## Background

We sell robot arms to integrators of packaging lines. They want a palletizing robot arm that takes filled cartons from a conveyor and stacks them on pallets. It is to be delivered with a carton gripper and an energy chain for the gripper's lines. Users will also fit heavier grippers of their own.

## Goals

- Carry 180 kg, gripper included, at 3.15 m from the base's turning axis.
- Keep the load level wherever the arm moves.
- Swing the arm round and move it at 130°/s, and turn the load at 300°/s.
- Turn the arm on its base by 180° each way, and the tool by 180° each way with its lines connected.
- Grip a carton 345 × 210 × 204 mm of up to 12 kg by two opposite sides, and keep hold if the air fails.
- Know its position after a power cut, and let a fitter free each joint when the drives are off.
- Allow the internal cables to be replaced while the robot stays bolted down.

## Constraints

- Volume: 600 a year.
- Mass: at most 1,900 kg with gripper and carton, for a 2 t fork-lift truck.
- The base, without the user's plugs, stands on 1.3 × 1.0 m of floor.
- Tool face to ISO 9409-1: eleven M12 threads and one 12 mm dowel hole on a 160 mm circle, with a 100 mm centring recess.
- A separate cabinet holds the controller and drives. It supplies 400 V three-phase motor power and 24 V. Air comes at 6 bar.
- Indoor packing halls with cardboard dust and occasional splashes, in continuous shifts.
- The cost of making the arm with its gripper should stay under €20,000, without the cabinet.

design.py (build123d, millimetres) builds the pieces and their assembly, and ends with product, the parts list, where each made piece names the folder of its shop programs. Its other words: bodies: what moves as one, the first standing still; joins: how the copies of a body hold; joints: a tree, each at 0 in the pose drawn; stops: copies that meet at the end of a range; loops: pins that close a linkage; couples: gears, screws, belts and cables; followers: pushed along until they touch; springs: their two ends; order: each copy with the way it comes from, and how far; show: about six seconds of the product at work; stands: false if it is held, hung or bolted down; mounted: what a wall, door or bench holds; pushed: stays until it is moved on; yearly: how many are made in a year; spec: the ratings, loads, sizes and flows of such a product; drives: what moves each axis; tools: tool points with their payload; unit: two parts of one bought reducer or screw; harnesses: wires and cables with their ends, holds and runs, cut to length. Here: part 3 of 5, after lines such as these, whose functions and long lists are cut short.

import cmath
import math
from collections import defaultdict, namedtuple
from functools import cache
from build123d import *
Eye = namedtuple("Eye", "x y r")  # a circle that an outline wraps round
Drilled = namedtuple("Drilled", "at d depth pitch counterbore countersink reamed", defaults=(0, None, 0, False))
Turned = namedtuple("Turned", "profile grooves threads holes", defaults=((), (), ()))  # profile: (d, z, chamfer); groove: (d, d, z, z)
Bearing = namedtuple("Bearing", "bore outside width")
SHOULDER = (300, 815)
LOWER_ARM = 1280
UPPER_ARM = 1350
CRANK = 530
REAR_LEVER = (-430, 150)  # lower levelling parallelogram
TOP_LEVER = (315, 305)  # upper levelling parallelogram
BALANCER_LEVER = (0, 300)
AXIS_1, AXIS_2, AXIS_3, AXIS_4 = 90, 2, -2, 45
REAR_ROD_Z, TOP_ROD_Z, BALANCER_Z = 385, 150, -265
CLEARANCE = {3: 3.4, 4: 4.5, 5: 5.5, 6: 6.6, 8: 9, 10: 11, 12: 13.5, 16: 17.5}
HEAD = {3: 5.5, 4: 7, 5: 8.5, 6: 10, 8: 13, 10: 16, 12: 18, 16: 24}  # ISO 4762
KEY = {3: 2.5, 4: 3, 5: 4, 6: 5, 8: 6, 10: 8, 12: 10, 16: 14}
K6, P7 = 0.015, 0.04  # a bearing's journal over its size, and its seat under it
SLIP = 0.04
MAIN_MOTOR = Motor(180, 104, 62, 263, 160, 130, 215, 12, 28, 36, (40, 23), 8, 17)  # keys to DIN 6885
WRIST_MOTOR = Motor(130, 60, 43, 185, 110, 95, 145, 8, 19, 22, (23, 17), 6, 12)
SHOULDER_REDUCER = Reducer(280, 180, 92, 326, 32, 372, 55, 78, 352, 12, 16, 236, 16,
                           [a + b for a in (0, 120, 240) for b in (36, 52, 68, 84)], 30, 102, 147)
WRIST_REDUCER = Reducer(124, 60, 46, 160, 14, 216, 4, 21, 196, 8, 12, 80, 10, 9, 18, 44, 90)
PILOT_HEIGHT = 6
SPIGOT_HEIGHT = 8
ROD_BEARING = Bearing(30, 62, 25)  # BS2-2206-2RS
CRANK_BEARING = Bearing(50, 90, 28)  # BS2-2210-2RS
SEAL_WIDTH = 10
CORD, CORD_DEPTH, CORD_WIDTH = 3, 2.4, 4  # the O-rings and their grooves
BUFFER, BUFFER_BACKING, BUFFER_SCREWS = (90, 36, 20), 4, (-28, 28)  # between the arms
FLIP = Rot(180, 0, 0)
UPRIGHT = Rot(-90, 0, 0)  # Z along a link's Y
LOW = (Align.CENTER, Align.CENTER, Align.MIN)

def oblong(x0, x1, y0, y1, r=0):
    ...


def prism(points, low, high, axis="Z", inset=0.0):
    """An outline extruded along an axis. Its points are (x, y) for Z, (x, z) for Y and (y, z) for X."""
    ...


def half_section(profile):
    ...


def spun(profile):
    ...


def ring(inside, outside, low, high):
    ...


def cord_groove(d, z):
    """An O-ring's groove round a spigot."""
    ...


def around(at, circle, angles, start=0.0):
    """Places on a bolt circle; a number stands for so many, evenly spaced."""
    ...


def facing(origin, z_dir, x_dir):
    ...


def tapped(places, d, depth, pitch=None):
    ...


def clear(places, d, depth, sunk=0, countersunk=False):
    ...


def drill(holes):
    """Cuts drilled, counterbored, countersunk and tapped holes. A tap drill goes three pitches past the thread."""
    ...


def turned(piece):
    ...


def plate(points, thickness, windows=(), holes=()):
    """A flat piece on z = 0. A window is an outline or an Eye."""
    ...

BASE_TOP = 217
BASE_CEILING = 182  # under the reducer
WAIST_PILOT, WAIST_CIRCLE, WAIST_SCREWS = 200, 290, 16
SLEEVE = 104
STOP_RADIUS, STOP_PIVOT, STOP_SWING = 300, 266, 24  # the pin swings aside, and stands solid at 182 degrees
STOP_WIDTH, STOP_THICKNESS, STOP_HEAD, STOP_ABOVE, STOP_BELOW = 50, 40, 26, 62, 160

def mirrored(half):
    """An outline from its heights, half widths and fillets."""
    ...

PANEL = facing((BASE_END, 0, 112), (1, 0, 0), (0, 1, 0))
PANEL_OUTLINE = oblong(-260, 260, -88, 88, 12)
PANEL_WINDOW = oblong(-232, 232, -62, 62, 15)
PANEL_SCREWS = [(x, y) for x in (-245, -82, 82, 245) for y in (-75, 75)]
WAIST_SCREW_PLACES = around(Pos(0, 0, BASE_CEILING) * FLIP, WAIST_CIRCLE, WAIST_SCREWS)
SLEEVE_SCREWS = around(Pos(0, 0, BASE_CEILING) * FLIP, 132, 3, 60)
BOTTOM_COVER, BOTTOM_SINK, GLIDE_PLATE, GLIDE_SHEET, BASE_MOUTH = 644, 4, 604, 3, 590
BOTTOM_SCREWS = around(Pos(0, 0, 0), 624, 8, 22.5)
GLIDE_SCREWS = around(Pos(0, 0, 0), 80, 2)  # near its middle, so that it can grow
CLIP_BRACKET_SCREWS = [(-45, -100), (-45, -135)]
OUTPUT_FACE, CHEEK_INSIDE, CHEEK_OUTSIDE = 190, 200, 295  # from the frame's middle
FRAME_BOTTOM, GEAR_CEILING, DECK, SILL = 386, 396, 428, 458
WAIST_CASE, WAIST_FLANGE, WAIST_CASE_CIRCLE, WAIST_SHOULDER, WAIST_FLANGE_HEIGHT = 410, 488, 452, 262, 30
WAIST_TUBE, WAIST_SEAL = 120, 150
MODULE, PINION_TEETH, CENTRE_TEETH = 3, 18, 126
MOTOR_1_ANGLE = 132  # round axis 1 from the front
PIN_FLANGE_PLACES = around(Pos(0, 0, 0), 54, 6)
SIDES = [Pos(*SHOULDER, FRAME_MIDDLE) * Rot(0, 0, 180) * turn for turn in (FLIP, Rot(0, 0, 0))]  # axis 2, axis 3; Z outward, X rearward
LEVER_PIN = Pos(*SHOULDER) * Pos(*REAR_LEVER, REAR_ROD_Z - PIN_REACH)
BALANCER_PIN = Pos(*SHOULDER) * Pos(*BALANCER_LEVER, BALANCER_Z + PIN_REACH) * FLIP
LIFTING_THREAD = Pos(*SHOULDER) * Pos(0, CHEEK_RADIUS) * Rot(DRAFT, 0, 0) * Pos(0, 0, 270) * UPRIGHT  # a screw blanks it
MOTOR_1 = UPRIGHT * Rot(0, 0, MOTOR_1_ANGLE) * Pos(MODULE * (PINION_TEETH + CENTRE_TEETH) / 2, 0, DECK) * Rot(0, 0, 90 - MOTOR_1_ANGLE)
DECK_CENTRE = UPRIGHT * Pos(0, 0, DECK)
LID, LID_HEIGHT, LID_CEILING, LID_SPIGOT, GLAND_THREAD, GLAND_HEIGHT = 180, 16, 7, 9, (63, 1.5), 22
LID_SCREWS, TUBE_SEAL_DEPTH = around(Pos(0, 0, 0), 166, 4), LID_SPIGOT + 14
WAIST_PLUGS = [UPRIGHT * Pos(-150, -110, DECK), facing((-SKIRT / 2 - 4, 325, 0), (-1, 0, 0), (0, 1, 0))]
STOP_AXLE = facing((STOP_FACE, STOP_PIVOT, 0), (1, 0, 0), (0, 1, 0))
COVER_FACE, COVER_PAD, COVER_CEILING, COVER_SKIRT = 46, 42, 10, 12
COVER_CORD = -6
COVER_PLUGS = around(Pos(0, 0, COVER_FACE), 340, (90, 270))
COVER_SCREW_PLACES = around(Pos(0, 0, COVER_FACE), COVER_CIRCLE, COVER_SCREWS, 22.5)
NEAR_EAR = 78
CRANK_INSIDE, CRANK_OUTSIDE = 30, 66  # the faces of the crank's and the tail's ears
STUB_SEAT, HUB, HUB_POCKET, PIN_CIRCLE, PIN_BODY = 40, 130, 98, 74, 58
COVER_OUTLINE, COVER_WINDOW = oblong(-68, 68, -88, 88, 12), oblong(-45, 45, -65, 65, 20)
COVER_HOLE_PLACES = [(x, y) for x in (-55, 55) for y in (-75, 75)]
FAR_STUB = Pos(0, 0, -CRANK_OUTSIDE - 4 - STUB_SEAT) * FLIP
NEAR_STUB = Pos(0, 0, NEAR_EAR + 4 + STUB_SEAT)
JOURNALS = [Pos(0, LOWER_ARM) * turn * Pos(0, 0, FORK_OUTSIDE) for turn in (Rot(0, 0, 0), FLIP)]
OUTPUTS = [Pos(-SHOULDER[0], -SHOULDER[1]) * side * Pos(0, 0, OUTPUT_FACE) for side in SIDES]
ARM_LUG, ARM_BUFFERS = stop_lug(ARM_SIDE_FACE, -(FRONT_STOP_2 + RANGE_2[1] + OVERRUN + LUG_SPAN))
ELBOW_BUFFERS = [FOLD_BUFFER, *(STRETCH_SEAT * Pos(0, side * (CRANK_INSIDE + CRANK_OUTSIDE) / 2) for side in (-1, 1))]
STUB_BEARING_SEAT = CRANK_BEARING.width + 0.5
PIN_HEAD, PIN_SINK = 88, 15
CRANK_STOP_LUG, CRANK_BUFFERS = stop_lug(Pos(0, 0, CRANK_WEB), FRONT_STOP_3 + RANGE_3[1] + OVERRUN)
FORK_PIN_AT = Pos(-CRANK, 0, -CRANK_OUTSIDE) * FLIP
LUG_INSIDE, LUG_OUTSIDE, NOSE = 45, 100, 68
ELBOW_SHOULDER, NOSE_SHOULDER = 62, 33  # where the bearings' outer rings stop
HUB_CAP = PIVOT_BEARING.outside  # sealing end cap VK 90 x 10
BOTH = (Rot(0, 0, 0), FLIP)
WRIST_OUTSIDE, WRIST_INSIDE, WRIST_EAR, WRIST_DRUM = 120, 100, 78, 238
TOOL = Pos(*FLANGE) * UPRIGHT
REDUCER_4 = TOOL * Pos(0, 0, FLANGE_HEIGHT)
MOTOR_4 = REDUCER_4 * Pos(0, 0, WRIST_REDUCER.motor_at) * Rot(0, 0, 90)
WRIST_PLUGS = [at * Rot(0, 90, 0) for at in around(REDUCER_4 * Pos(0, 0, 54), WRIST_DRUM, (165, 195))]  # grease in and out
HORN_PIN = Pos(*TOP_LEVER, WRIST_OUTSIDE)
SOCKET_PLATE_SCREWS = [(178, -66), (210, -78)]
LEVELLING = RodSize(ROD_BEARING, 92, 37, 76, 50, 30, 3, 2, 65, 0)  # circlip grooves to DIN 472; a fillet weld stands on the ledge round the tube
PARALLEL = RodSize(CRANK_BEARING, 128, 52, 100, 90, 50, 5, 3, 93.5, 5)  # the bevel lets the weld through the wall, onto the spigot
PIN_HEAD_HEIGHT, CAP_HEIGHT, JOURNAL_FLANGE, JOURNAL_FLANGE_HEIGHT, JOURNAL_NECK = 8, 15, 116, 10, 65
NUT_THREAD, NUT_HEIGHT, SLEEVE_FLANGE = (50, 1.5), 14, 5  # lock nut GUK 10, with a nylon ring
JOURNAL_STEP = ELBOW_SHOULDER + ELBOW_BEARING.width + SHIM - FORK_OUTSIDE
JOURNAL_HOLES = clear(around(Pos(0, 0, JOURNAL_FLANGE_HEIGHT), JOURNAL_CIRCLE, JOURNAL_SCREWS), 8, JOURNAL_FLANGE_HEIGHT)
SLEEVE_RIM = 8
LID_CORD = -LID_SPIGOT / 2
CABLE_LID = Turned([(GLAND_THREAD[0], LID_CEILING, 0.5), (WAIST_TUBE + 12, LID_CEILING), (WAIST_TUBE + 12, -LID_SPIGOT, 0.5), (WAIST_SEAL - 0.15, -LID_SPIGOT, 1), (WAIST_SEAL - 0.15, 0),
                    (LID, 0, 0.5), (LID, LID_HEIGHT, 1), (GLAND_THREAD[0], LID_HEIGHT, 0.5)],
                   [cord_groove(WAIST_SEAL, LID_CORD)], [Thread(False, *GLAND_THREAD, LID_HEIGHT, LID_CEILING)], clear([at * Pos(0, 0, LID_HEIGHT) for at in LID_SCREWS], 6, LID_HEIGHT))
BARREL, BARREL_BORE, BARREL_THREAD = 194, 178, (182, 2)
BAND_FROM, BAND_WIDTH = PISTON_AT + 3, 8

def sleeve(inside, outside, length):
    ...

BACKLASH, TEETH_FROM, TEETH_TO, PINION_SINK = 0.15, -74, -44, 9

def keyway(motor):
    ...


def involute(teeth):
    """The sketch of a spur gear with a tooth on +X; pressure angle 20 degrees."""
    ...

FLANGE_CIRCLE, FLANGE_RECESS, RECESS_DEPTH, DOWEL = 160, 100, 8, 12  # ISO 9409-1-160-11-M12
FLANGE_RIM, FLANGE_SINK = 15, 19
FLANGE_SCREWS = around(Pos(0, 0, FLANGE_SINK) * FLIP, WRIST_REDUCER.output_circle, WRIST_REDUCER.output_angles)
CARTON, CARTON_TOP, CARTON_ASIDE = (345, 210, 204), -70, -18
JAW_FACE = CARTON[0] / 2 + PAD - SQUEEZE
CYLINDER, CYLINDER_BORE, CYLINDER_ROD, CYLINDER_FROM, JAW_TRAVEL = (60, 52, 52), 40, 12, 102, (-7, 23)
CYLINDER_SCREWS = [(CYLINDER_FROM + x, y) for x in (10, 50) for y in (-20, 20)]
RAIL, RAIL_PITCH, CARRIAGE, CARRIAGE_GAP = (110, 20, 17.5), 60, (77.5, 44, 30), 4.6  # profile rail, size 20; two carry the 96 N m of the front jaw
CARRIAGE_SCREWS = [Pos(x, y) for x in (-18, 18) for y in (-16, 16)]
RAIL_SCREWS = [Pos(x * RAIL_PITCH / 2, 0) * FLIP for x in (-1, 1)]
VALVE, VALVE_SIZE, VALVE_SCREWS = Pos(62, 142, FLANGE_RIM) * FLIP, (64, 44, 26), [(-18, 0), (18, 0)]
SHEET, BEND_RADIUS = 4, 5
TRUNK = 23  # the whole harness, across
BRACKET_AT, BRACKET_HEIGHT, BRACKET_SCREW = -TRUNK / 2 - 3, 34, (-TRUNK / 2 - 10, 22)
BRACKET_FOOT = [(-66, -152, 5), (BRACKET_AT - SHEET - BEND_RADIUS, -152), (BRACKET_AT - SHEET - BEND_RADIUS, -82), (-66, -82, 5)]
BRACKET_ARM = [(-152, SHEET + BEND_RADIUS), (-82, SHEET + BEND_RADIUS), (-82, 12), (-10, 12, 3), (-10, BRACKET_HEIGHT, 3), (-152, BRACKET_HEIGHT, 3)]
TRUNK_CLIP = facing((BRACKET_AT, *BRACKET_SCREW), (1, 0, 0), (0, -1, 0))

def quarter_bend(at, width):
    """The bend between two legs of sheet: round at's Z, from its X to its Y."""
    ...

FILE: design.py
def make_clip_bracket():
    with BuildPart() as bracket:
        add(plate(BRACKET_FOOT, SHEET, [Eye(*p, 3.3) for p in CLIP_BRACKET_SCREWS]))
        add(quarter_bend(facing((*BRACKET_FOOT[1], SHEET + BEND_RADIUS), (0, 1, 0), (1, 0, 0)), BRACKET_FOOT[2][1] - BRACKET_FOOT[1][1]))
        add(prism(BRACKET_ARM, BRACKET_AT - SHEET, BRACKET_AT, "X"))
        drill(clear([TRUNK_CLIP], 6, SHEET))
    return bracket.part


# ---------------------------------------------------------------- covers, connector plate and boards
COVER_CLIP = Pos(15, 0, 0) * FLIP
PANEL_SHEET, GASKET, GASKET_SPACER = 6, 6, 4  # the foam keeps splashes off the boards; the base breathes and drains through its bottom cover
POWER_SOCKET, SIGNAL_SOCKET, USER_SOCKET, AIR_SOCKET = Pos(15, 0), Pos(-75, -32), Pos(-75, 8), Pos(-75, 40)
BRAKE_BOARD, MEASURING_BOARD = Pos(150, 0), Pos(-165, 0)
BRAKE_BOARD_SIZE, MEASURING_BOARD_SIZE, BOARD, BOARD_GAP = (110, 56), (110, 90), 1.6, 15
BUTTON_ROW, BRAKE_AMPS = (-36, -12, 12, 36), (1, 1, 1, 0.6)
BUTTONS = [BRAKE_BOARD * Pos(x, 0) for x in BUTTON_ROW]
POWER_SOCKET_SCREWS = [(x, y) for x in (-65, 65) for y in (-16, 16)]  # housing size 24B: holes 130 x 32, cut-out 108 x 35
BATTERY_CLIP, EARTH_BAR = Pos(60, 29) * FLIP * Rot(0, 0, 90), Pos(8, -42) * FLIP
SCREEN_POST, SIGNAL_POST = (Pos(*p) * FLIP * Rot(0, 0, 90) for p in ((85, -32), (-97, -10)))  # for the clamps of the two service loops
BAR, BAR_TERMINALS, BAR_PITCH, BAR_SCREWS, TOOTHED_WASHER = (134, 12, 9), 11, 10, (-61, 61), 1


def board_holes(size):
    return [(x * (size[0] / 2 - 5), y * (size[1] / 2 - 5)) for x in (-1, 1) for y in (-1, 1)]


def resolver_nets(axis):
    """A resolver plug's pins: four twisted pairs, and the screen's drain wire."""
    return ["EXC_P", "EXC_N", f"SIN{axis}_P", f"SIN{axis}_N", f"COS{axis}_P", f"COS{axis}_N", f"PTC{axis}", "GND", "SCREEN"]


BOARD_POSTS = [at * Pos(*p) * FLIP for at, size in ((BRAKE_BOARD, BRAKE_BOARD_SIZE), (MEASURING_BOARD, MEASURING_BOARD_SIZE)) for p in board_holes(size)]
PANEL_WINDOWS = [oblong(POWER_SOCKET.position.X - 54, POWER_SOCKET.position.X + 54, -17.5, 17.5, 3), *(Eye(*p, 3.3) for p in PANEL_SCREWS),
                 *(Eye(at.position.X, at.position.Y, d / 2 + 0.2) for at, d in ((SIGNAL_SOCKET, 20), (USER_SOCKET, 16), (AIR_SOCKET, 16), *((b, 12) for b in BUTTONS)))]
DRAIN = Eye(0, 0, 4)
BOTTOM_WINDOWS = [DRAIN, *(Eye(at.position.X, at.position.Y, 3.3) for at in BOTTOM_SCREWS)]
BOTTOM_HOLES = tapped([at * Pos(0, 0, SHEET) for at in GLIDE_SCREWS], 4, SHEET)
GLIDE_HOLES = clear([at * Pos(0, 0, GLIDE_SHEET) for at in GLIDE_SCREWS], 4, GLIDE_SHEET, countersunk=True)
PANEL_HOLES = [*tapped(BOARD_POSTS, 3, PANEL_SHEET), *tapped([POWER_SOCKET * Pos(*p, PANEL_SHEET) for p in POWER_SOCKET_SCREWS], 4, PANEL_SHEET),
               *tapped([BATTERY_CLIP, SCREEN_POST, SIGNAL_POST, *(EARTH_BAR * Pos(x, 0) for x in BAR_SCREWS)], 6, PANEL_SHEET)]
GASKET_WINDOWS = [*(Eye(*p, 5.25) for p in PANEL_SCREWS), PANEL_WINDOW]
HARNESS_COVER_WINDOWS = [Eye(*p, 3.3) for p in (*COVER_HOLE_PLACES, tuple(COVER_CLIP.position)[:2])]
TOOL_SOCKET, TOOL_AIR = Pos(180, -10), Pos(205, -25)  # on the wrist, where the lead through the chain is unplugged
SOCKET_PLATE_OUTLINE = [Eye(TOOL_SOCKET.position.X, TOOL_SOCKET.position.Y, 16), *(Eye(*p, 12) for p in SOCKET_PLATE_SCREWS), Eye(TOOL_AIR.position.X, TOOL_AIR.position.Y, 16)]
SOCKET_PLATE_WINDOWS = [*(Eye(at.position.X, at.position.Y, 8.2) for at in (TOOL_SOCKET, TOOL_AIR)), *(Eye(*p, 3.3) for p in SOCKET_PLATE_SCREWS)]


def make_harness_cover():
    return plate(COVER_OUTLINE, SHEET, HARNESS_COVER_WINDOWS)


def disc(d, thickness, holes, windows=()):
    with BuildPart() as part:
        with BuildSketch():
            Circle(d / 2)
            for window in windows:
                with Locations((window.x, window.y)):
                    Circle(window.r, mode=Mode.SUBTRACT)
        extrude(amount=thickness)
        drill(holes)
    return part.part


def make_bottom_cover():
    return disc(BOTTOM_COVER, SHEET, BOTTOM_HOLES, BOTTOM_WINDOWS)


def make_glide_plate():
    return disc(GLIDE_PLATE, GLIDE_SHEET, GLIDE_HOLES, [DRAIN])


def make_connector_plate():
    return plate(PANEL_OUTLINE, PANEL_SHEET, PANEL_WINDOWS, PANEL_HOLES)


def make_socket_plate():
    return plate(SOCKET_PLATE_OUTLINE, PANEL_SHEET, SOCKET_PLATE_WINDOWS)


def make_plate_gasket():
    return plate(PANEL_OUTLINE, GASKET, GASKET_WINDOWS)


def bare_board(size):
    return plate(oblong(-size[0] / 2, size[0] / 2, -size[1] / 2, size[1] / 2), BOARD, [Eye(*p, 1.6) for p in board_holes(size)])


def make_brake_board():
    return bare_board(BRAKE_BOARD_SIZE)


def make_measuring_board():
    return bare_board(MEASURING_BOARD_SIZE)


# ---------------------------------------------------------------- bought units
MOTOR_CORD, WRIST_CORD, WAIST_CORD = -4.5, WRIST_REDUCER.flange_to + 10, WAIST_SHOULDER + 15  # where the O-rings lie on the spigots
SOCKET_TILT = 25  # the wrist motor's sockets are swivelled up, clear of the far plate
OUTPUT_CORDS = {"Inner": 203, "Outer": 263}  # in a shoulder reducer's face, on both sides of its screws


def motor_sockets(motor):
    """The mouths of the power and the resolver socket, on the terminal box at +X."""
    if motor is MAIN_MOTOR:
        return [facing((motor.side / 2 + 27, y, motor.length - 122), (0, 0, -1), (0, 1, 0)) for y in (18, -26)]
    return [Pos(motor.side / 2 + 20, 20, motor.length - z) * Rot(SOCKET_TILT - 90, 0, 0) * Pos(0, 0, 20) for z in (72, 41)]


def motor_bays(motor):
    """Where the stator, the rear bearing, the brake and the resolver begin along a motor."""
    return [round(share * motor.length) for share in (0.12, 0.62, 0.7, 0.87)]


def motor_housing(motor):
    half, flat, hole = motor.side / 2, motor.flat / 2, 2 * motor.shaft + 6
    quarter = [(half, flat), (motor.notch + 4, motor.notch - 2), (motor.notch - 2, motor.notch + 4), (flat, half)]
    wall = motor_bays(motor)[1]
    with BuildPart() as housing:
        with BuildSketch():
            Polygon(*[Vector(*p).rotate(Axis.Z, a) for a in (0, 90, 180, 270) for p in quarter], align=None)
        extrude(amount=motor.length)
        chamfer(housing.edges().group_by(Axis.Z)[-1], 2)
        with BuildSketch():
            RectangleRounded(motor.side, motor.side, 12)
        extrude(amount=motor.screw + 2)
        add(spun([(0, -SPIGOT_HEIGHT), (motor.spigot - SLIP, -SPIGOT_HEIGHT, 0.5), (motor.spigot - SLIP, 0), (0, 0)]))
        mouth = motor_sockets(motor)[0].position.Z
        if motor is MAIN_MOTOR:
            add(prism(oblong(half - 2, half + 49, -42, 42, 4), mouth + 14, mouth + 70))
        else:
            add(prism(oblong(half - 2, half + 36, -28, 22, 4), motor.length - 88, motor.length - 24))
        add([at * ring(0, d, -26, 0) for at, d in zip(motor_sockets(motor), motor.sockets)])
        add(spun([(0, -SPIGOT_HEIGHT), (motor.shaft + 2.2, -SPIGOT_HEIGHT), (motor.shaft + 2.2, 0), (hole, 0), (hole, 16), (motor.bore, 16), (motor.bore, wall), (hole, wall),
                  (hole, motor_bays(motor)[2]), (motor.bore, motor_bays(motor)[2]), (motor.bore, motor.length - 6), (0, motor.length - 6)]), mode=Mode.SUBTRACT)
        add(ring(*cord_groove(motor.spigot, MOTOR_CORD)), mode=Mode.SUBTRACT)
        drill(clear(around(Pos(0, 0, motor.screw + 2), motor.circle, 4, 45), motor.screw, motor.screw + 2))
    return housing.part


def shaft_hole(motor):
    return tapped([Pos(0, 0, -motor.shaft_length) * FLIP], 8 if motor is MAIN_MOTOR else 6, 20)


def motor_rotor(motor):
    stator, wall, _, _ = motor_bays(motor)
    journal, magnets = motor.shaft + 2, 0.55 * motor.bore
    with BuildPart() as rotor:
        revolve(half_section([(0, -motor.shaft_length), (motor.shaft, -motor.shaft_length, 1), (motor.shaft, -SPIGOT_HEIGHT), (journal, -SPIGOT_HEIGHT), (journal, stator + 14),
                              (magnets, stator + 14), (magnets, wall - 20), (journal, wall - 20), (journal, motor.length - 10), (0, motor.length - 10)]), Axis.Z)
        add(prism(oblong(0, motor.key_top, -motor.key / 2, motor.key / 2), 3 - motor.shaft_length, -SPIGOT_HEIGHT - 1))
        drill(shaft_hole(motor))
    return rotor.part


def motor_stator(motor):
    low, high, gap = motor_bays(motor)[0], motor_bays(motor)[1] - 6, 0.55 * motor.bore + 2
    return turned(Turned([(gap + 8, low, 4), (motor.bore - 14, low, 4), (motor.bore - 14, low + 14), (motor.bore, low + 14), (motor.bore, high - 14), (motor.bore - 14, high - 14),
                          (motor.bore - 14, high, 4), (gap + 8, high, 4), (gap + 8, high - 14), (gap, high - 14), (gap, low + 14), (gap + 8, low + 14)]))


def motor_bearing(motor):
    return sleeve(motor.shaft + 2.05, 2 * motor.shaft + 6, 14)


def motor_brake(motor):
    _, _, low, high = motor_bays(motor)
    return turned(Turned([(motor.shaft + 2.5, low), (0.8 * motor.bore, low), (0.8 * motor.bore, high - 4, 1), (motor.shaft + 2.5, high - 4)], [(0.7 * motor.bore, motor.bore, high - 14, high - 10)]))


def motor_resolver(motor):
    return turned(Turned([(motor.shaft + 3, motor_bays(motor)[3]), (55, motor_bays(motor)[3], 1), (55, motor.length - 6), (motor.shaft + 3, motor.length - 6)]))


def reducer_case(gear):
    low = min(gear.case_from, gear.flange_from)
    with BuildPart() as case:
        add(spun([(gear.carrier + 0.2, low), (gear.case - SLIP, low, 1), (gear.case - SLIP, gear.height - 4, 1), (gear.carrier + 0.2, gear.height - 4)]))
        add(ring(gear.case - 10, gear.flange, gear.flange_from, gear.flange_to))
        if gear is WRIST_REDUCER:
            add(ring(*cord_groove(gear.case, WRIST_CORD)), mode=Mode.SUBTRACT)
        drill(clear(around(Pos(0, 0, gear.flange_to), gear.case_circle, gear.case_screws), gear.case_screw, gear.flange_to - gear.flange_from))
    return case.part


def planet_levels(gear):
    return gear.height + 2, gear.height + (15 if gear is SHOULDER_REDUCER else 12)


WRIST_OUTPUT_HOLES = tapped([Pos(0, 0, -FLANGE_SINK) * at for at in FLANGE_SCREWS], WRIST_REDUCER.output_screw, 20)
SHOULDER_OUTPUT_HOLES = clear(around(Pos(0, 0, SHOULDER_REDUCER.height), SHOULDER_REDUCER.output_circle, SHOULDER_REDUCER.output_angles), 16, SHOULDER_REDUCER.height)


def reducer_carrier(gear, holes):
    """The output carrier with its three crankshafts and their spur gears."""
    with BuildPart() as carrier:
        add(spun([(0, -PILOT_HEIGHT), (gear.pilot - SLIP, -PILOT_HEIGHT, 0.8), (gear.pilot - SLIP, 0), (gear.carrier, 0, 1.5), (gear.carrier, gear.height),
                  (gear.sun + 8, gear.height), (gear.sun + 8, 20), (0, 20)]))
        for at in around(Pos(0, 0, 0), gear.sun + gear.planet, 3):
            add([at * ring(0, gear.planet / 3, gear.height, planet_levels(gear)[1] + 2), at * ring(0, gear.planet - 1, *planet_levels(gear))])
        if gear is SHOULDER_REDUCER:
            add([ring(d - CORD_WIDTH, d + CORD_WIDTH, 0, CORD_DEPTH) for d in OUTPUT_CORDS.values()], mode=Mode.SUBTRACT)
        drill(holes)
    return carrier.part


def input_gear(gear, motor):
    """The reducer's input gear; origin on the motor's face."""
    end, hole = planet_levels(gear)[0] - gear.motor_at, CLEARANCE[shaft_hole(motor)[0].d]
    with BuildPart() as sun:
        revolve(half_section([(hole, end), (gear.sun, end, 1), (gear.sun, -motor.shaft_length - 3), (motor.shaft + 14, -motor.shaft_length - 3), (motor.shaft + 14, -9),
                              (motor.shaft, -9, 0.5), (motor.shaft, -motor.shaft_length), (hole, -motor.shaft_length)]), Axis.Z)
        add(keyway(motor), mode=Mode.SUBTRACT)
    return sun.part


WAIST_TOP = 350
WAIST_OUTPUT_HOLES = tapped([Pos(0, 0, BASE_TOP - BASE_CEILING) * at for at in WAIST_SCREW_PLACES], 16, 30)
WAIST_CASE_SCREWS = around(Pos(0, 0, WAIST_SHOULDER - WAIST_FLANGE_HEIGHT) * FLIP, WAIST_CASE_CIRCLE, WAIST_SCREWS)


def make_waist_case():
    low = WAIST_SHOULDER - WAIST_FLANGE_HEIGHT
    return turned(Turned([(350.2, low + 16), (380, low + 16), (380, low), (WAIST_FLANGE, low), (WAIST_FLANGE, WAIST_SHOULDER), (WAIST_CASE - SLIP, WAIST_SHOULDER),
                          (WAIST_CASE - SLIP, WAIST_TOP, 2), (350.2, WAIST_TOP)], [cord_groove(WAIST_CASE, WAIST_CORD)], holes=clear(WAIST_CASE_SCREWS, 12, WAIST_FLANGE_HEIGHT)))


def make_waist_carrier():
    keeper = DECK + TEETH_TO + 0.1  # the ring over the centre gear
    return turned(Turned([(SLEEVE + 2, BASE_TOP - PILOT_HEIGHT), (WAIST_PILOT - SLIP, BASE_TOP - PILOT_HEIGHT, 1), (WAIST_PILOT - SLIP, BASE_TOP), (350, BASE_TOP, 1), (350, WAIST_TOP),
                          (170, WAIST_TOP), (170, WAIST_TOP - 32), (WAIST_TUBE, WAIST_TOP - 32), (WAIST_TUBE, keeper), (WAIST_TUBE + 8, keeper), (WAIST_TUBE + 8, keeper + 4),
                          (WAIST_TUBE, keeper + 4), (WAIST_TUBE, DECK + 2, 2), (SLEEVE + 2, DECK + 2)], holes=WAIST_OUTPUT_HOLES))


def make_centre_gear():
    with BuildPart() as gear:
        extrude(Pos(0, 0, DECK + TEETH_FROM + 2) * involute(CENTRE_TEETH), TEETH_TO - TEETH_FROM - 4, dir=(0, 0, 1))
        add(ring(0, 169, WAIST_TOP - 31.9, DECK + TEETH_TO))
        add(ring(0, WAIST_TUBE + 0.1, 0, DECK), mode=Mode.SUBTRACT)
    return gear.part


def sphere_race(bearing, play):
    """The line on which a spherical roller bearing's two rings part, from z = 0 up."""
    middle, wall = (bearing.bore + bearing.outside) / 2 + play, bearing.outside - bearing.bore
    return [(middle + 0.1 * wall, 0), (middle + 0.25 * wall, bearing.width / 2), (middle + 0.1 * wall, bearing.width)]


def cone_race(bearing, beyond, *levels):
    """Points on the cone that lies so many roller radii outside the rollers' axes."""
    lean = math.radians(bearing.angle)
    return [((bearing.bore + bearing.outside) / 2 + (2 * z - bearing.width) * math.tan(lean) + beyond * bearing.roller / math.cos(lean), z) for z in levels]


def outer_ring(bearing):
    race = sphere_race(bearing, 0.05) if isinstance(bearing, Bearing) else cone_race(bearing, 1.005, 0, bearing.cup)
    return turned(Turned([(bearing.outside, 0, 1), (bearing.outside, race[-1][1], 0.5), *race[::-1]]))


def inner_ring(bearing):
    return turned(Turned([(bearing.bore, 0, 1), *sphere_race(bearing, 0), (bearing.bore, bearing.width, 1)]))


def roller_cone(bearing):
    """A taper roller bearing's inner ring, with its rollers and cage."""
    low, rib = bearing.width - bearing.cone, bearing.width - 0.15 * bearing.cone
    with BuildPart() as cone:
        revolve(half_section([(bearing.bore, low, 0.5), *cone_race(bearing, -0.98, low, rib), *cone_race(bearing, -0.4, rib, bearing.width), (bearing.bore, bearing.width, 1)]), Axis.Z)
        with Locations(*(at * Rot(0, bearing.angle, 0) for at in around(Pos(0, 0, bearing.width / 2), (bearing.bore + bearing.outside) / 2, bearing.rollers))):
            Cylinder(bearing.roller / 2, 0.68 * bearing.cone)
        revolve(half_section([*cone_race(bearing, 0.4, 2.5, rib), *cone_race(bearing, 0.16, rib, 2.5)]), Axis.Z)
    return cone.part


def lip_seal(inside, outside, width=SEAL_WIDTH):
    return turned(Turned([(inside, 0), (inside + 3, 0), (inside + 4, width - 2), (outside - 4, width - 2), (outside - 4, 0), (outside, 0, 0.5), (outside, width), (inside + 1, width), (inside, 2)]))


def make_hub_cap():
    d = HUB_CAP + 0.3  # its rubber skin is over size
    return turned(Turned([(0, -2), (d - 5, -2), (d - 5, -10), (d, -10, 0.8), (d, 0), (0, 0)]))


def o_ring(middle):
    with BuildPart() as cord:
        Torus(middle / 2, CORD / 2)
    return cord.part


def circlip(rod):
    with BuildPart() as clip:
        with BuildSketch():
            Circle(rod.groove / 2)
            Circle(rod.bearing.outside / 2 - 3.5, mode=Mode.SUBTRACT)
            Rectangle(rod.groove, 12, align=(Align.MIN, Align.CENTER), mode=Mode.SUBTRACT)
        extrude(amount=rod.circlip)
    return clip.part


def make_guide_band():
    with BuildPart() as band:
        add(ring(BARREL_BORE - 6, BARREL_BORE - 0.3, 0, BAND_WIDTH))
        Box(BARREL_BORE, 4, 30, align=(Align.MIN, Align.CENTER, Align.CENTER), mode=Mode.SUBTRACT)
    return band.part


def make_lock_nut():
    with BuildPart() as nut:
        revolve(half_section([(NUT_THREAD[0], 0), (70, 0, 2), (70, NUT_HEIGHT - 3, 0.5), (62, NUT_HEIGHT - 3), (62, NUT_HEIGHT, 1.5), (NUT_THREAD[0], NUT_HEIGHT)]), Axis.Z)
        with PolarLocations(35, 4):
            Box(5, 6, NUT_HEIGHT, align=LOW, mode=Mode.SUBTRACT)
    return nut.part


def screw(name):
    """A socket screw by its name: ISO4762 (cap), ISO7380 (button) or ISO10642 (countersunk)."""
    standard, size = name.split(" M")
    d, length = map(int, size.split("x"))
    head = {"ISO4762": [(d, 0), (HEAD[d], 0), (HEAD[d], d, 0.09 * d), (0, d)], "ISO10642": [(d, -0.62 * d), (2.24 * d, 0), (0, 0)],
            "ISO7380": [(d, 0), (1.75 * d, 0), (1.75 * d, 0.08 * d), (1.4 * d, 0.35 * d), (0.8 * d, 0.55 * d), (0, 0.55 * d)]}[standard]
    with BuildPart() as part:
        revolve(half_section([(0, -length), (d, -length, 0.6), *head]), Axis.Z)
        with BuildSketch(Plane.XY.offset(head[-1][1])):
            RegularPolygon((KEY[d] if standard == "ISO4762" else 0.65 * d) / 2, 6, major_radius=False)
        extrude(amount=-0.4 * d, mode=Mode.SUBTRACT)
    return part.part


def make_oil_plug():
    with BuildPart() as plug:
        revolve(half_section([(0, -14), (20, -14, 1), (20, 0), (25, 0), (25, 4, 0.5), (0, 4)]), Axis.Z)
        with BuildSketch(Plane.XY.offset(4)):
            RegularPolygon(5, 6, major_radius=False)
        extrude(amount=-7.5, mode=Mode.SUBTRACT)
    return plug.part


def headless(d, length, key, socket):
    """A set screw, shank screw or taper plug."""
    with BuildPart() as part:
        revolve(half_section([(0, -length), (d, -length, 0.6), (d, 0), (0, 0)]), Axis.Z)
        with BuildSketch():
            RegularPolygon(key / 2, 6, major_radius=False)
        extrude(amount=-socket, mode=Mode.SUBTRACT)
    return part.part


def make_clip_nut():
    with BuildPart() as nut:
        with BuildSketch():
            RegularPolygon(5, 6, major_radius=False)
        extrude(amount=7)
        add(spun([(6, 0), (11.6, 0, 0.7), (11.6, 4.5), (9.4, 5.2), (9.4, 7, 0.7), (6, 7)]), mode=Mode.INTERSECT)
    return nut.part


def stop_pad(length, width, height):
    return plate(oblong(-length / 2, length / 2, -width / 2, width / 2, 4), height, holes=clear([Pos(x, 0, height) for x in BUFFER_SCREWS], 6, height, height - BUFFER_BACKING))


def make_earth_bar():
    terminals = [Pos(BAR_PITCH * (k - (BAR_TERMINALS - 1) / 2), 0, BAR[2]) for k in range(BAR_TERMINALS)]
    with BuildPart() as bar:
        Box(*BAR, align=LOW)
        add([at * Pos(0, 0, -BAR[2] / 2) * UPRIGHT * ring(0, 7, BAR[1] / 2, BAR[1] / 2 + 5) for at in terminals])  # the clamping screws' heads
        drill([*clear([Pos(x, 0, BAR[2]) for x in BAR_SCREWS], 6, BAR[2]), *(Drilled(at, 6.5, 6) for at in terminals)])
    return bar.part

def make_dowel():
    return turned(Turned([(0, -14), (DOWEL + K6, -14, 0.8), (DOWEL + K6, 10, 0.8), (0, 10)]))


def standoff(d, length, stud=True):
    with BuildPart() as post:
        with BuildSketch():
            RegularPolygon(HEAD[d] / 2, 6, major_radius=False)
        extrude(amount=length)
        add(ring(0, d, length - 2 * d - 1, length), mode=Mode.SUBTRACT)
        if stud:
            add(ring(0, d, -d - 2, 0))
        else:
            add(ring(0, d, 0, 2 * d + 1), mode=Mode.SUBTRACT)
    return post.part


CLIP_TAB, POST, LONG_POST = 2, 40, 70


def clip_centre(d):
    """The bundle's middle, from the screw of a P-clip; the bundle runs along Y."""
    return Pos(-d / 2 - 10, 0, d / 2 + 3)


def p_clip(d):
    with BuildPart() as clip:
        add(prism([(-d / 2 - 10, -7.5), (7.5, -7.5, 6), (7.5, 7.5, 6), (-d / 2 - 10, 7.5)], 0, CLIP_TAB))
        add(clip_centre(d) * UPRIGHT * ring(d, d + 5.6, -7.5, 7.5))
        drill(clear([Pos(0, 0, CLIP_TAB)], 6, CLIP_TAB))
    return clip.part


PANEL_THREADS = {"Signal socket": 20, "User socket": 16, "Air bulkhead": 16, "Release button": 12}


def panel_socket(d, out, inward=12):
    """A round socket, bulkhead or button; the panel's inner face is z = 0."""
    face = PANEL_SHEET
    return turned(Turned([(0, -inward), (d, -inward), (d, face), (d + 5, face), (d + 5, face + 2), (d, face + 2), (d, face + out), (d - 4, face + out), (d - 4, face + 3), (0, face + 3)]))


def panel_nut(d):
    with BuildPart() as nut:
        with BuildSketch():
            RegularPolygon(0.6 * d, 6, major_radius=False)
            Circle(d / 2, mode=Mode.SUBTRACT)
        extrude(amount=2.5)
    return nut.part


def make_cable_gland():
    with BuildPart() as gland:
        with BuildSketch():
            RegularPolygon(35, 6, major_radius=False)
        extrude(amount=12)
        add(spun([(0, -8), (GLAND_THREAD[0], -8, 0.8), (GLAND_THREAD[0], 0), (66, 0), (66, GLAND_HEIGHT, 4), (0, GLAND_HEIGHT)]))
        add(ring(0, TRUNK, -8, GLAND_HEIGHT), mode=Mode.SUBTRACT)  # its slit insert has a hole for each line
    return gland.part


def make_power_socket():
    with BuildPart() as socket:
        add(plate(oblong(-70, 70, -21.5, 21.5, 4), 4, [Eye(*p, 2.25) for p in POWER_SOCKET_SCREWS]))
        add(prism(oblong(-60, 60, -21, 21, 4), 4, 28))
        add(prism(oblong(-53, 53, -17, 17, 3), -22, 0))
        add(prism(oblong(-53, 53, -17, 17, 3), 14, 28), mode=Mode.SUBTRACT)
    return socket.part


def make_battery():
    return turned(Turned([(0, -25), (15, -25, 0.5), (15, 25, 0.5), (0, 25)]))


PISTON_BACK = 12 - JAW_TRAVEL[0]
CYLINDER_AXIS = Pos(0, 0, CYLINDER[2] / 2) * Rot(0, 90, 0)
CYLINDER_HOLES = tapped([Pos(x - CYLINDER_FROM, y) * FLIP for x, y in CYLINDER_SCREWS], 6, 8.5)
CYLINDER_ELBOWS = [Pos(x, 0, CYLINDER[2] + 7) for x in (14, 50)]
CYLINDER_PORTS = [at * facing((0, 14, 0), (0, 1, 0), (1, 0, 0)) for at in CYLINDER_ELBOWS]
SLIDE_FACE = JAW_FACE - CYLINDER_FROM
SLIDE_HOLES = tapped([CYLINDER_AXIS * Pos(0, 0, SLIDE_FACE)], 8, 12)
RAIL_HOLES = tapped(RAIL_SCREWS, 6, 10)
CARRIAGE_HOLES = tapped([at * Pos(0, 0, CARRIAGE[2]) for at in CARRIAGE_SCREWS], 5, 6)
VALVE_PORTS = [facing((VALVE_SIZE[0] / 2 + 8, y, 14), (1, 0, 0), (0, 1, 0)) for y in (10, -10)]
VALVE_KNOB = facing((22, -VALVE_SIZE[1] / 2 - 16, 9), (0, -1, 0), (1, 0, 0))  # works it by hand
VALVE_INLETS = [facing((x, -VALVE_SIZE[1] / 2 - 8, 12), (0, -1, 0), (1, 0, 0)) for x in (-20, 0)]


def make_cylinder_body():
    with BuildPart() as body:
        add(prism(oblong(-CYLINDER[1] / 2, CYLINDER[1] / 2, 0, CYLINDER[2], 3), 0, CYLINDER[0], "X"))
        add([at * ring(0, 12, -8, 6) for at in CYLINDER_ELBOWS])
        add([at * ring(0, 9, -14, 0) for at in CYLINDER_PORTS])
        add([at * ring(0, 4, -10, 0) for at in CYLINDER_PORTS], mode=Mode.SUBTRACT)
        add(CYLINDER_AXIS * ring(0, CYLINDER_ROD + 0.1, PISTON_BACK, CYLINDER[0]), mode=Mode.SUBTRACT)
        add(CYLINDER_AXIS * ring(0, CYLINDER_BORE, PISTON_BACK + JAW_TRAVEL[0], PISTON_BACK + 10 + JAW_TRAVEL[1]), mode=Mode.SUBTRACT)
        drill(CYLINDER_HOLES)
    return body.part


def make_cylinder_slide():
    with BuildPart() as slide:
        add(CYLINDER_AXIS * ring(0, CYLINDER_ROD, PISTON_BACK, SLIDE_FACE))
        add(CYLINDER_AXIS * ring(0, CYLINDER_BORE - 0.1, PISTON_BACK, PISTON_BACK + 10))
        drill(SLIDE_HOLES)
    return slide.part


def rail_bar(length, play=0.0):
    """The rail's waisted section, grown by the play."""
    half, waist, height = RAIL[1] / 2 + play, 7.3 + play, RAIL[2]
    flank = [(0, half, 0), (0.45 * height, half, 0), (0.58 * height, waist, 0), (0.68 * height, waist, 0), (0.8 * height, half, 0), (height + play, half, 0)]
    return prism([(y, z) for z, y, _ in mirrored(flank)[::-1]], -length / 2, length / 2, "X")


def make_jaw_rail():
    with BuildPart() as rail:
        add(rail_bar(RAIL[0]))
        drill(RAIL_HOLES)
    return rail.part


def make_jaw_carriage():
    with BuildPart() as carriage:
        with Locations((0, 0, CARRIAGE_GAP)):
            Box(50.5, CARRIAGE[1], CARRIAGE[2] - CARRIAGE_GAP, align=LOW)
            Box(CARRIAGE[0], CARRIAGE[1] - 1.4, CARRIAGE[2] - CARRIAGE_GAP - 1.3, align=LOW)  # end caps
        add(rail_bar(CARRIAGE[0], 0.05), mode=Mode.SUBTRACT)
        drill(CARRIAGE_HOLES)
    return carriage.part


def make_valve():
    with BuildPart() as valve:
        Box(*VALVE_SIZE, align=LOW)
        fillet(valve.edges().filter_by(Axis.Z), 3)
        add([at * ring(4, 11, -9, 0) for at in VALVE_PORTS + VALVE_INLETS])
        add(VALVE_KNOB * ring(0, 5, -17, 0))
        with Locations(VALVE_KNOB):
            Sphere(8)
        drill(clear([Pos(*p, VALVE_SIZE[2]) for p in VALVE_SCREWS], 6, VALVE_SIZE[2]))
    return valve.part


def make_carton():
    with BuildPart() as carton:
        Box(*CARTON, align=(Align.CENTER, Align.CENTER, Align.MAX))
        fillet(carton.edges(), 3)
        with Locations((0, 0, -CARTON[2])):
            Box(CARTON[0], 3, 3, mode=Mode.SUBTRACT)  # where the flaps meet
    return carton.part


WORLD = Pos(0, 0, 0)
FRAME = Rot(0, 0, AXIS_1 - 180) * UPRIGHT.inverse()
AT_SHOULDER = FRAME * Pos(*SHOULDER)
LOWER = AT_SHOULDER * Rot(0, 0, -AXIS_2)
AT_CRANK = AT_SHOULDER * Rot(0, 0, -AXIS_3)
ROCKER = LOWER * Pos(0, LOWER_ARM) * Rot(0, 0, AXIS_2)
UPPER = ROCKER * Rot(0, 0, -AXIS_3)
WRIST = UPPER * Pos(UPPER_ARM, 0) * Rot(0, 0, AXIS_3)
AT_TOOL = WRIST * TOOL
RISING = Rot(0, 0, 90 - AXIS_2)  # X along the lower arm
AT_PARALLEL_ROD = AT_CRANK * Pos(-CRANK, 0) * Rot(0, 0, AXIS_3) * RISING
AT_REAR_ROD = AT_SHOULDER * Pos(*REAR_LEVER, REAR_ROD_Z) * RISING
AT_TOP_ROD = ROCKER * Pos(*TOP_LEVER, TOP_ROD_Z) * Rot(0, 0, -AXIS_3)
BALANCER_ENDS = [(at * Pos(0, 0, BALANCER_Z)).position for at in (ROCKER, AT_SHOULDER * Pos(*BALANCER_LEVER))]
AT_LUG = facing(BALANCER_ENDS[0], -FRAME.z_axis.direction, BALANCER_ENDS[1] - BALANCER_ENDS[0])
BALANCER = AT_LUG * Rot(0, 90, 0)
AT_PANEL = PANEL * Pos(0, 0, GASKET_SPACER)
AT_SOCKET_PLATE = WRIST * Pos(0, 0, -WRIST_OUTSIDE - PANEL_SHEET)

# ---------------------------------------------------------------- assembly, step by step
# Screws are of class 12.9 at the reducers and journals, 10.9 at the rod pins and 8.8 elsewhere, and go in with thread locker;
# plugs and the connector plate's screws go in with sealant, and earth screws dry.
PLACES, BODIES, JOINS, ORDER, SCREWS, HOLDS, EARTHS = defaultdict(list), defaultdict(list, base=[]), [], [], {}, {}, {}


def point(at, *offset):
    return [round(v, 4) for v in (at * Pos(*offset) if offset else at).position]


def way(at, *along):
    return [round(v, 6) for v in (at * Pos(*(along or (0, 0, 1)))).position - at.position]


def copy(piece, body, at):
    PLACES[piece].append(at)
    BODIES[body].append(f"{piece}-{len(PLACES[piece])}")
    return BODIES[body][-1]


def step(steps, names, source=None, travel=0):
    steps.append({"put": names, "from": source, "travel": travel} if steps and any("put" in s for s in steps) else {"put": names})


def put(steps, piece, body, at, travel=0, source=None, join=None, to=None):
    """Puts one copy in place, down its own Z unless another way is given."""
    name = copy(piece, body, at)
    step(steps, [name], source or way(at), travel)
    if join:
        JOINS.append([name, to, join])
    return name


def put_unit(steps, parts, source, travel):
    names = [copy(*part) for part in parts]
    step(steps, names, source, travel)
    return names


def put_group(steps, name, group, source=None, travel=0):
    steps.append({"group": name, "steps": group})
    step(steps, ["@" + name], source, travel)


def put_screws(steps, piece, size, body, places):
    SCREWS[piece] = size
    return put_unit(steps, [(piece, body, at) for at in places], way(places[0]), int(size.split("x")[-1]) + 16)


def put_bearing(steps, kind, at, housing, outer_body, inner_body, travel=70):
    """Presses a bearing into its seat, and returns its inner ring."""
    outer, inner = put_unit(steps, [(f"{kind} outer ring", outer_body, at), (f"{kind} inner ring", inner_body, at)], way(at), travel)
    JOINS.append([outer, housing, "press"])
    return inner


def put_clip(steps, hold, d, body, at, post=None, fixing=("Clip screw", "ISO4762 M6x10"), piece=None):
    if post:
        put(steps, post, body, at, 12)
        at = at * Pos(0, 0, LONG_POST if post == "Plate post" else POST)
    name = put(steps, piece or f"Clip {d}", body, at, 8)
    closed, = put_screws(steps, *fixing, body, [at * Pos(0, 0, CLIP_TAB)])
    HOLDS[hold] = {"by": name, "at": point(at * clip_centre(d)), "along": way(at, 0, 1, 0), "after": closed}
    return name


def put_motor(steps, axis, size, motor, body, at, gear, gear_end, gear_screw, phase=0):
    """A motor takes its O-ring and its pinion on the bench, and goes in with them."""
    group, rotor = [], f"rotor {axis}"
    put_unit(group, [(f"{size} motor", body, at), (f"{size} rotor", rotor, at * Rot(0, 0, phase)), *((f"{size} {part}", body, at) for part in ("stator", "brake", "resolver", "motor bearing")),
                     (f"{size} motor bearing", body, at * Pos(0, 0, motor_bays(motor)[1]))], None, 0)
    put(group, f"{size} motor O-ring", body, at * Pos(0, 0, MOTOR_CORD) * FLIP, 50)
    put(group, gear, rotor, at * Rot(0, 0, phase), 40, way(at, 0, 0, -1))
    put_screws(group, f"{gear} screw", gear_screw, rotor, [at * Pos(0, 0, gear_end) * FLIP])
    put_group(steps, f"motor {axis}", group, way(at), 120)
    put_screws(steps, f"{size} motor screw", f"ISO4762 M{motor.screw}x{30 if motor is MAIN_MOTOR else 25}", body, around(at * Pos(0, 0, motor.screw + 2), motor.circle, 4, 45))


def put_eye_bearing(steps, rod, eye, at, body, host):
    kind = "Rod" if rod is LEVELLING else "Crank"
    inner = put_bearing(steps, f"{kind} bearing", at * Pos(0, 0, -rod.bearing.width / 2), eye, body, host)
    put(steps, f"{kind} circlip", body, at * Pos(0, 0, rod.bearing.width / 2), 30, None, "snap", eye)
    return inner


def welded_rod(name, rod, at, length, hosts, first_eye=Rot(0, 0, 0)):
    """Builds a rod aside; returns its steps, and each eye's inner ring and place."""
    group, body, eye = [], name.lower(), "Levelling eye" if rod is LEVELLING else "Parallel eye"
    tube = put(group, name, body, at)
    places = [at * first_eye, at * Pos(length, 0) * Rot(0, 0, 180)]
    eyes = [put(group, eye, body, place, 20, way(place, -1, 0, 0), "weld", tube) for place in places]  # MAG, all round
    return group, [(put_eye_bearing(group, rod, e, place, body, host), place, host) for e, place, host in zip(eyes, places, hosts)]


def put_cap(steps, end, pin):
    inner, at, body = end
    JOINS.append([inner, pin, "press"])
    put(steps, "Rod cap", body, at * Pos(0, 0, ROD_BEARING.width / 2), 20)
    put_screws(steps, "Rod cap screw", "ISO10642 M10x30", body, [at * Pos(0, 0, ROD_BEARING.width / 2 + CAP_HEIGHT)])


def put_headed_pin(steps, piece, body, at, tight_in):
    put(steps, piece, body, at, 170, None, "press", tight_in)
    put_screws(steps, "Pin screw", "ISO4762 M6x16", body, around(at * Pos(0, 0, PIN_HEAD_HEIGHT), PIN_CIRCLE, 3))


def put_rod_pin(steps, body, at, casting, travel=50):
    name = put(steps, "Rod pin", body, at, travel, None, "press", casting)
    put_screws(steps, "Rod pin screw", "ISO10642 M6x20", body, [at * place * Pos(0, 0, PIN_HEAD_HEIGHT) for place in PIN_FLANGE_PLACES])
    return name


def put_buffers(steps, piece, body, link, seats):
    for at in seats:
        put(steps, piece, body, link * at, 30)
        put_screws(steps, "Buffer screw", "ISO4762 M6x12", body, [link * at * Pos(x, 0, BUFFER_BACKING) for x in BUFFER_SCREWS])


def put_earth(steps, end, body, at):
    """A screw for a ring terminal, on a toothed washer that bites through the paint."""
    put(steps, "Earth washer", body, at, 10)
    name, = put_screws(steps, "Earth screw", "ISO4762 M6x10", body, [at * Pos(0, 0, TOOTHED_WASHER + 1)])
    EARTHS[end] = {"on": name, "by": "ring M6", "at": point(at, 0, 0, TOOTHED_WASHER), "out": way(at, 1, 0, 0), "row": way(at), "after": name}


def put_socket(steps, piece, body, at):
    put(steps, piece, body, at, 30)
    put(steps, f"Panel nut M{PANEL_THREADS[piece]}", body, at * FLIP, 30)


def put_bracket(steps, hold, body, at, path):
    bracket = []
    put(bracket, "Clip bracket", body, at)
    put_clip(bracket, hold, TRUNK, body, at * TRUNK_CLIP, fixing=("Waist clip screw", "ISO4762 M6x16"))
    put(bracket, "Clip nut", body, at * TRUNK_CLIP * Pos(0, 0, -SHEET) * FLIP, 20)
    steps += [{"group": f"{hold} bracket", "steps": bracket}, {"put": [f"@{hold} bracket"], "path": path}]
    put_screws(steps, "Cover screw", "ISO7380 M6x12", body, [at * Pos(*p, SHEET) for p in CLIP_BRACKET_SCREWS])


UP, DOWN, NEAR, FAR = [0, 0, 1], [0, 0, -1], way(FRAME), way(FRAME, 0, 0, -1)

# axis 1; the robot stays on a turning stand until its bottom cover is on
waist, AXIS = [], FRAME * UPRIGHT
put(waist, "Frame", "frame", FRAME)
lever_pin = put_rod_pin(waist, "frame", FRAME * LEVER_PIN, "Frame-1")
balancer_pin = put_rod_pin(waist, "frame", FRAME * BALANCER_PIN, "Frame-1", 90)
AT_STOP = AXIS * facing((STOP_RADIUS, 0, STOP_PIVOT), (1, 0, 0), (0, 0, 1))
put(waist, "Stop pin", "stop pin", AT_STOP * Pos(0, 0, -STOP_THICKNESS / 2), 130, DOWN)
put(waist, "Stop axle", "frame", FRAME * STOP_AXLE, 80)
put_screws(waist, "Blanking screw", "ISO4762 M16x25", "frame", [FRAME * LIFTING_THREAD])
reducer = []
put_unit(reducer, [("Waist case", "frame", AXIS), ("Waist carrier", "base", WORLD), ("Centre gear", "centre gear", AXIS * Rot(0, 0, MOTOR_1_ANGLE))], None, 0)
put(reducer, "Waist O-ring", "frame", AXIS * Pos(0, 0, WAIST_CORD), 170)
put_group(waist, "reducer 1", reducer, DOWN, 230)
put(waist, "Waist seal", "frame", AXIS * Pos(0, 0, WAIST_SHOULDER - WAIST_FLANGE_HEIGHT + 16) * FLIP, 50, None, "press", "Waist case-1")
put_screws(waist, "Waist case screw", "ISO4762 M12x50", "frame", [AXIS * at for at in WAIST_CASE_SCREWS])
put(waist, "Tube seal", "frame", AXIS * Pos(0, 0, DECK - TUBE_SEAL_DEPTH), 40, None, "press", "Frame-1")
put(waist, "Base", "base", WORLD, 60, DOWN)
put_screws(waist, "Waist output screw", "ISO4762 M16x60", "base", WAIST_SCREW_PLACES)
put(waist, "Cable sleeve", "base", Pos(0, 0, BASE_CEILING), 450, DOWN)
put_unit(waist, [("Sleeve washer", "base", at * Pos(0, 0, SLEEVE_RIM)) for at in SLEEVE_SCREWS], DOWN, 20)
put_screws(waist, "Bracket screw", "ISO4762 M6x20", "base", [at * Pos(0, 0, SLEEVE_RIM + 1.6) for at in SLEEVE_SCREWS])
put_group(ORDER, "waist", waist)
lid, AT_LID = [], FRAME * DECK_CENTRE
put(lid, "Cable lid", "frame", AT_LID)
put(lid, "Lid O-ring", "frame", AT_LID * Pos(0, 0, LID_CORD) * FLIP, 20)
put_group(ORDER, "cable lid", lid, UP, 30)
put_screws(ORDER, "Lid screw", "ISO7380 M6x25", "frame", [AT_LID * hole.at for hole in CABLE_LID.holes])
put_motor(ORDER, 1, "Main", MAIN_MOTOR, "frame", FRAME * MOTOR_1, "Pinion", TEETH_FROM + PINION_SINK, "ISO4762 M8x45", MOTOR_1_ANGLE - 90 + 180 / PINION_TEETH)
for place in WAIST_PLUGS:
    put(ORDER, "Waist plug", "frame", FRAME * place, 30)  # each gear case is filled before its upper plug goes in

# axes 2 and 3: arm and crank interlock, and are lowered between the cheeks together
foot, crank = [], []
put(foot, "Lower arm", "lower arm", LOWER)
put_buffers(foot, "Shoulder buffer", "lower arm", LOWER, ARM_BUFFERS)
put_buffers(foot, "Buffer", "lower arm", LOWER, ELBOW_BUFFERS)
put_bearing(foot, "Crank bearing", LOWER * Pos(0, 0, NEAR_EAR - STUB_BEARING_SEAT), "Lower arm-1", "lower arm", "crank")
put(crank, "Crank", "crank", AT_CRANK)
put_buffers(crank, "Shoulder buffer", "crank", AT_CRANK, CRANK_BUFFERS)
put_bearing(crank, "Crank bearing", AT_CRANK * FLIP * Pos(0, 0, CRANK_OUTSIDE - STUB_BEARING_SEAT), "Crank-1", "crank", "lower arm")
put_group(foot, "crank", crank, way(LOWER, -1, 0, 0), 500)
put_headed_pin(foot, "Stub pin", "crank", AT_CRANK * NEAR_STUB, "Crank-1")
put_headed_pin(foot, "Stub pin", "lower arm", LOWER * FAR_STUB, "Lower arm-1")
put_group(ORDER, "arm foot", foot, UP, 700)
for axis, side, body, output in ((2, SIDES[0], "lower arm", LOWER * OUTPUTS[0]), (3, SIDES[1], "crank", AT_CRANK * OUTPUTS[1])):
    case, cover = FRAME * side * Pos(0, 0, OUTPUT_FACE), FRAME * side * Pos(0, 0, CHEEK_OUTSIDE)
    put(ORDER, "Shoulder seal", "frame", case * Pos(0, 0, 30) * FLIP, 120, way(case), "press", "Frame-1")
    reducer = []
    put_unit(reducer, [("Shoulder case", "frame", case), ("Shoulder carrier", body, output)], None, 0)
    put_unit(reducer, [(f"{name} output O-ring", body, output * Pos(0, 0, CORD_DEPTH / 2)) for name in OUTPUT_CORDS], way(case, 0, 0, -1), 20)
    put_group(ORDER, f"reducer {axis}", reducer, way(case), 140)
    put_screws(ORDER, "Shoulder case screw", "ISO4762 M12x45", "frame", around(case * Pos(0, 0, SHOULDER_REDUCER.flange_to), SHOULDER_REDUCER.case_circle, SHOULDER_REDUCER.case_screws))
    put_screws(ORDER, "Shoulder output screw", "ISO4762 M16x120", body, [output * hole.at for hole in SHOULDER_OUTPUT_HOLES])
    lid = []
    put(lid, "Gear cover", "frame", cover)
    put(lid, "Cover O-ring", "frame", cover * Pos(0, 0, COVER_CORD) * FLIP, 20)
    put_group(ORDER, f"gear cover {axis}", lid, way(cover), 50)
    put_screws(ORDER, "Gear cover screw", "ISO4762 M8x50", "frame", [cover * at * Pos(0, 0, -9) for at in COVER_SCREW_PLACES])
    put_unit(ORDER, [("Oil plug", "frame", cover * at * Pos(0, 0, -2)) for at in COVER_PLUGS], way(cover), 30)
    put_motor(ORDER, axis, "Main", MAIN_MOTOR, "frame", cover * Pos(0, 0, COVER_PAD), "Shoulder input gear", planet_levels(SHOULDER_REDUCER)[0] - SHOULDER_REDUCER.motor_at, "ISO4762 M8x30")

# elbow
upper = []
put(upper, "Upper arm", "upper arm", UPPER)
elbow_rings, nose_rings = [], []
for turn in BOTH:
    nose = UPPER * Pos(UPPER_ARM, 0) * turn
    elbow_rings.append(put_bearing(upper, "Elbow bearing", UPPER * turn * Pos(0, 0, ELBOW_SHOULDER), "Upper arm-1", "upper arm", "lower arm"))
    put(upper, "Elbow seal", "upper arm", UPPER * turn * Pos(0, 0, LUG_OUTSIDE - SEAL_WIDTH - 1), 30, None, "press", "Upper arm-1")
    nose_rings.append(put_bearing(upper, "Pivot bearing", nose * Pos(0, 0, NOSE_SHOULDER), "Upper arm-1", "upper arm", "wrist"))
    put(upper, "Pivot seal", "upper arm", nose * Pos(0, 0, NOSE - SEAL_WIDTH - 1), 30, None, "press", "Upper arm-1")
put_group(ORDER, "upper arm", upper, UP, 220)
for piece, place, inner in zip(("Rocker journal", "Balancer journal"), JOURNALS, elbow_rings):
    shimmed = []
    journal = put(shimmed, piece, "lower arm", LOWER * place, 0, None, "press", inner)
    put(shimmed, "Elbow shim", "lower arm", LOWER * place * Pos(0, 0, JOURNAL_STEP) * FLIP, 40)
    put_group(ORDER, piece.lower(), shimmed, way(LOWER * place), 100)
    put_screws(ORDER, "Journal screw", "ISO4762 M8x25", "lower arm", [LOWER * place * hole.at for hole in JOURNAL_HOLES])
    put(ORDER, "Journal cover", "lower arm", LOWER * place, 200, None, "press", journal)
for turn in BOTH:
    mouth = UPPER * turn * Pos(0, 0, LUG_INSIDE) * FLIP
    cap = copy("Hub cap", "upper arm", mouth)
    ORDER.append({"put": [cap], "path": [way(mouth, 0, 0, LUG_INSIDE), way(UPPER, 260, -90, 0)]})
    JOINS.append([cap, "Upper arm-1", "press"])

# parallel rod
rod, ends = welded_rod("Parallel rod", PARALLEL, AT_PARALLEL_ROD, LOWER_ARM, ("crank", "upper arm"))
put_group(ORDER, "parallel rod", rod, way(AT_CRANK, -1, 0, 0), 180)
for (inner, _, body), link in zip(ends, (AT_CRANK, UPPER)):
    put_headed_pin(ORDER, "Fork pin", body, link * FORK_PIN_AT * Pos(0, 0, -PIN_SINK), inner)
    put(ORDER, "Fork spacer", body, link * Pos(-CRANK, 0, CRANK_BEARING.width / 2), 70)
    put_screws(ORDER, "Rod cap screw", "ISO10642 M10x30", body, [link * Pos(-CRANK, 0, CRANK_OUTSIDE)])

# wrist and axis 4
wrist, GEAR_4 = [], WRIST * REDUCER_4
put(wrist, "Wrist housing", "wrist", WRIST)
horn_pin = put_rod_pin(wrist, "wrist", WRIST * HORN_PIN, "Wrist housing-1")
put(wrist, "Socket plate", "wrist", AT_SOCKET_PLATE, 20, FAR)
put_screws(wrist, "Socket plate screw", "ISO4762 M6x16", "wrist", [AT_SOCKET_PLATE * Pos(*p) * FLIP for p in SOCKET_PLATE_SCREWS])
for piece, place in (("User socket", TOOL_SOCKET), ("Air bulkhead", TOOL_AIR)):
    put_socket(wrist, piece, "wrist", AT_SOCKET_PLATE * place)
for place in WRIST_PLUGS:
    put(wrist, "Grease plug", "wrist", WRIST * place, 20)
reducer = []
put_unit(reducer, [("Wrist case", "wrist", GEAR_4), ("Wrist carrier", "tool", GEAR_4)], None, 0)
put(reducer, "Wrist O-ring", "wrist", GEAR_4 * Pos(0, 0, WRIST_CORD), 40)
put_group(wrist, "reducer 4", reducer, DOWN, 90)
put_screws(wrist, "Wrist case screw", "ISO4762 M8x35", "wrist", around(GEAR_4 * Pos(0, 0, WRIST_REDUCER.flange_from) * FLIP, WRIST_REDUCER.case_circle, WRIST_REDUCER.case_screws))
put_motor(wrist, 4, "Wrist", WRIST_MOTOR, "wrist", WRIST * MOTOR_4, "Wrist input gear", planet_levels(WRIST_REDUCER)[0] - WRIST_REDUCER.motor_at, "ISO4762 M6x35")
flange = []
put(flange, "Tool flange", "tool", AT_TOOL)
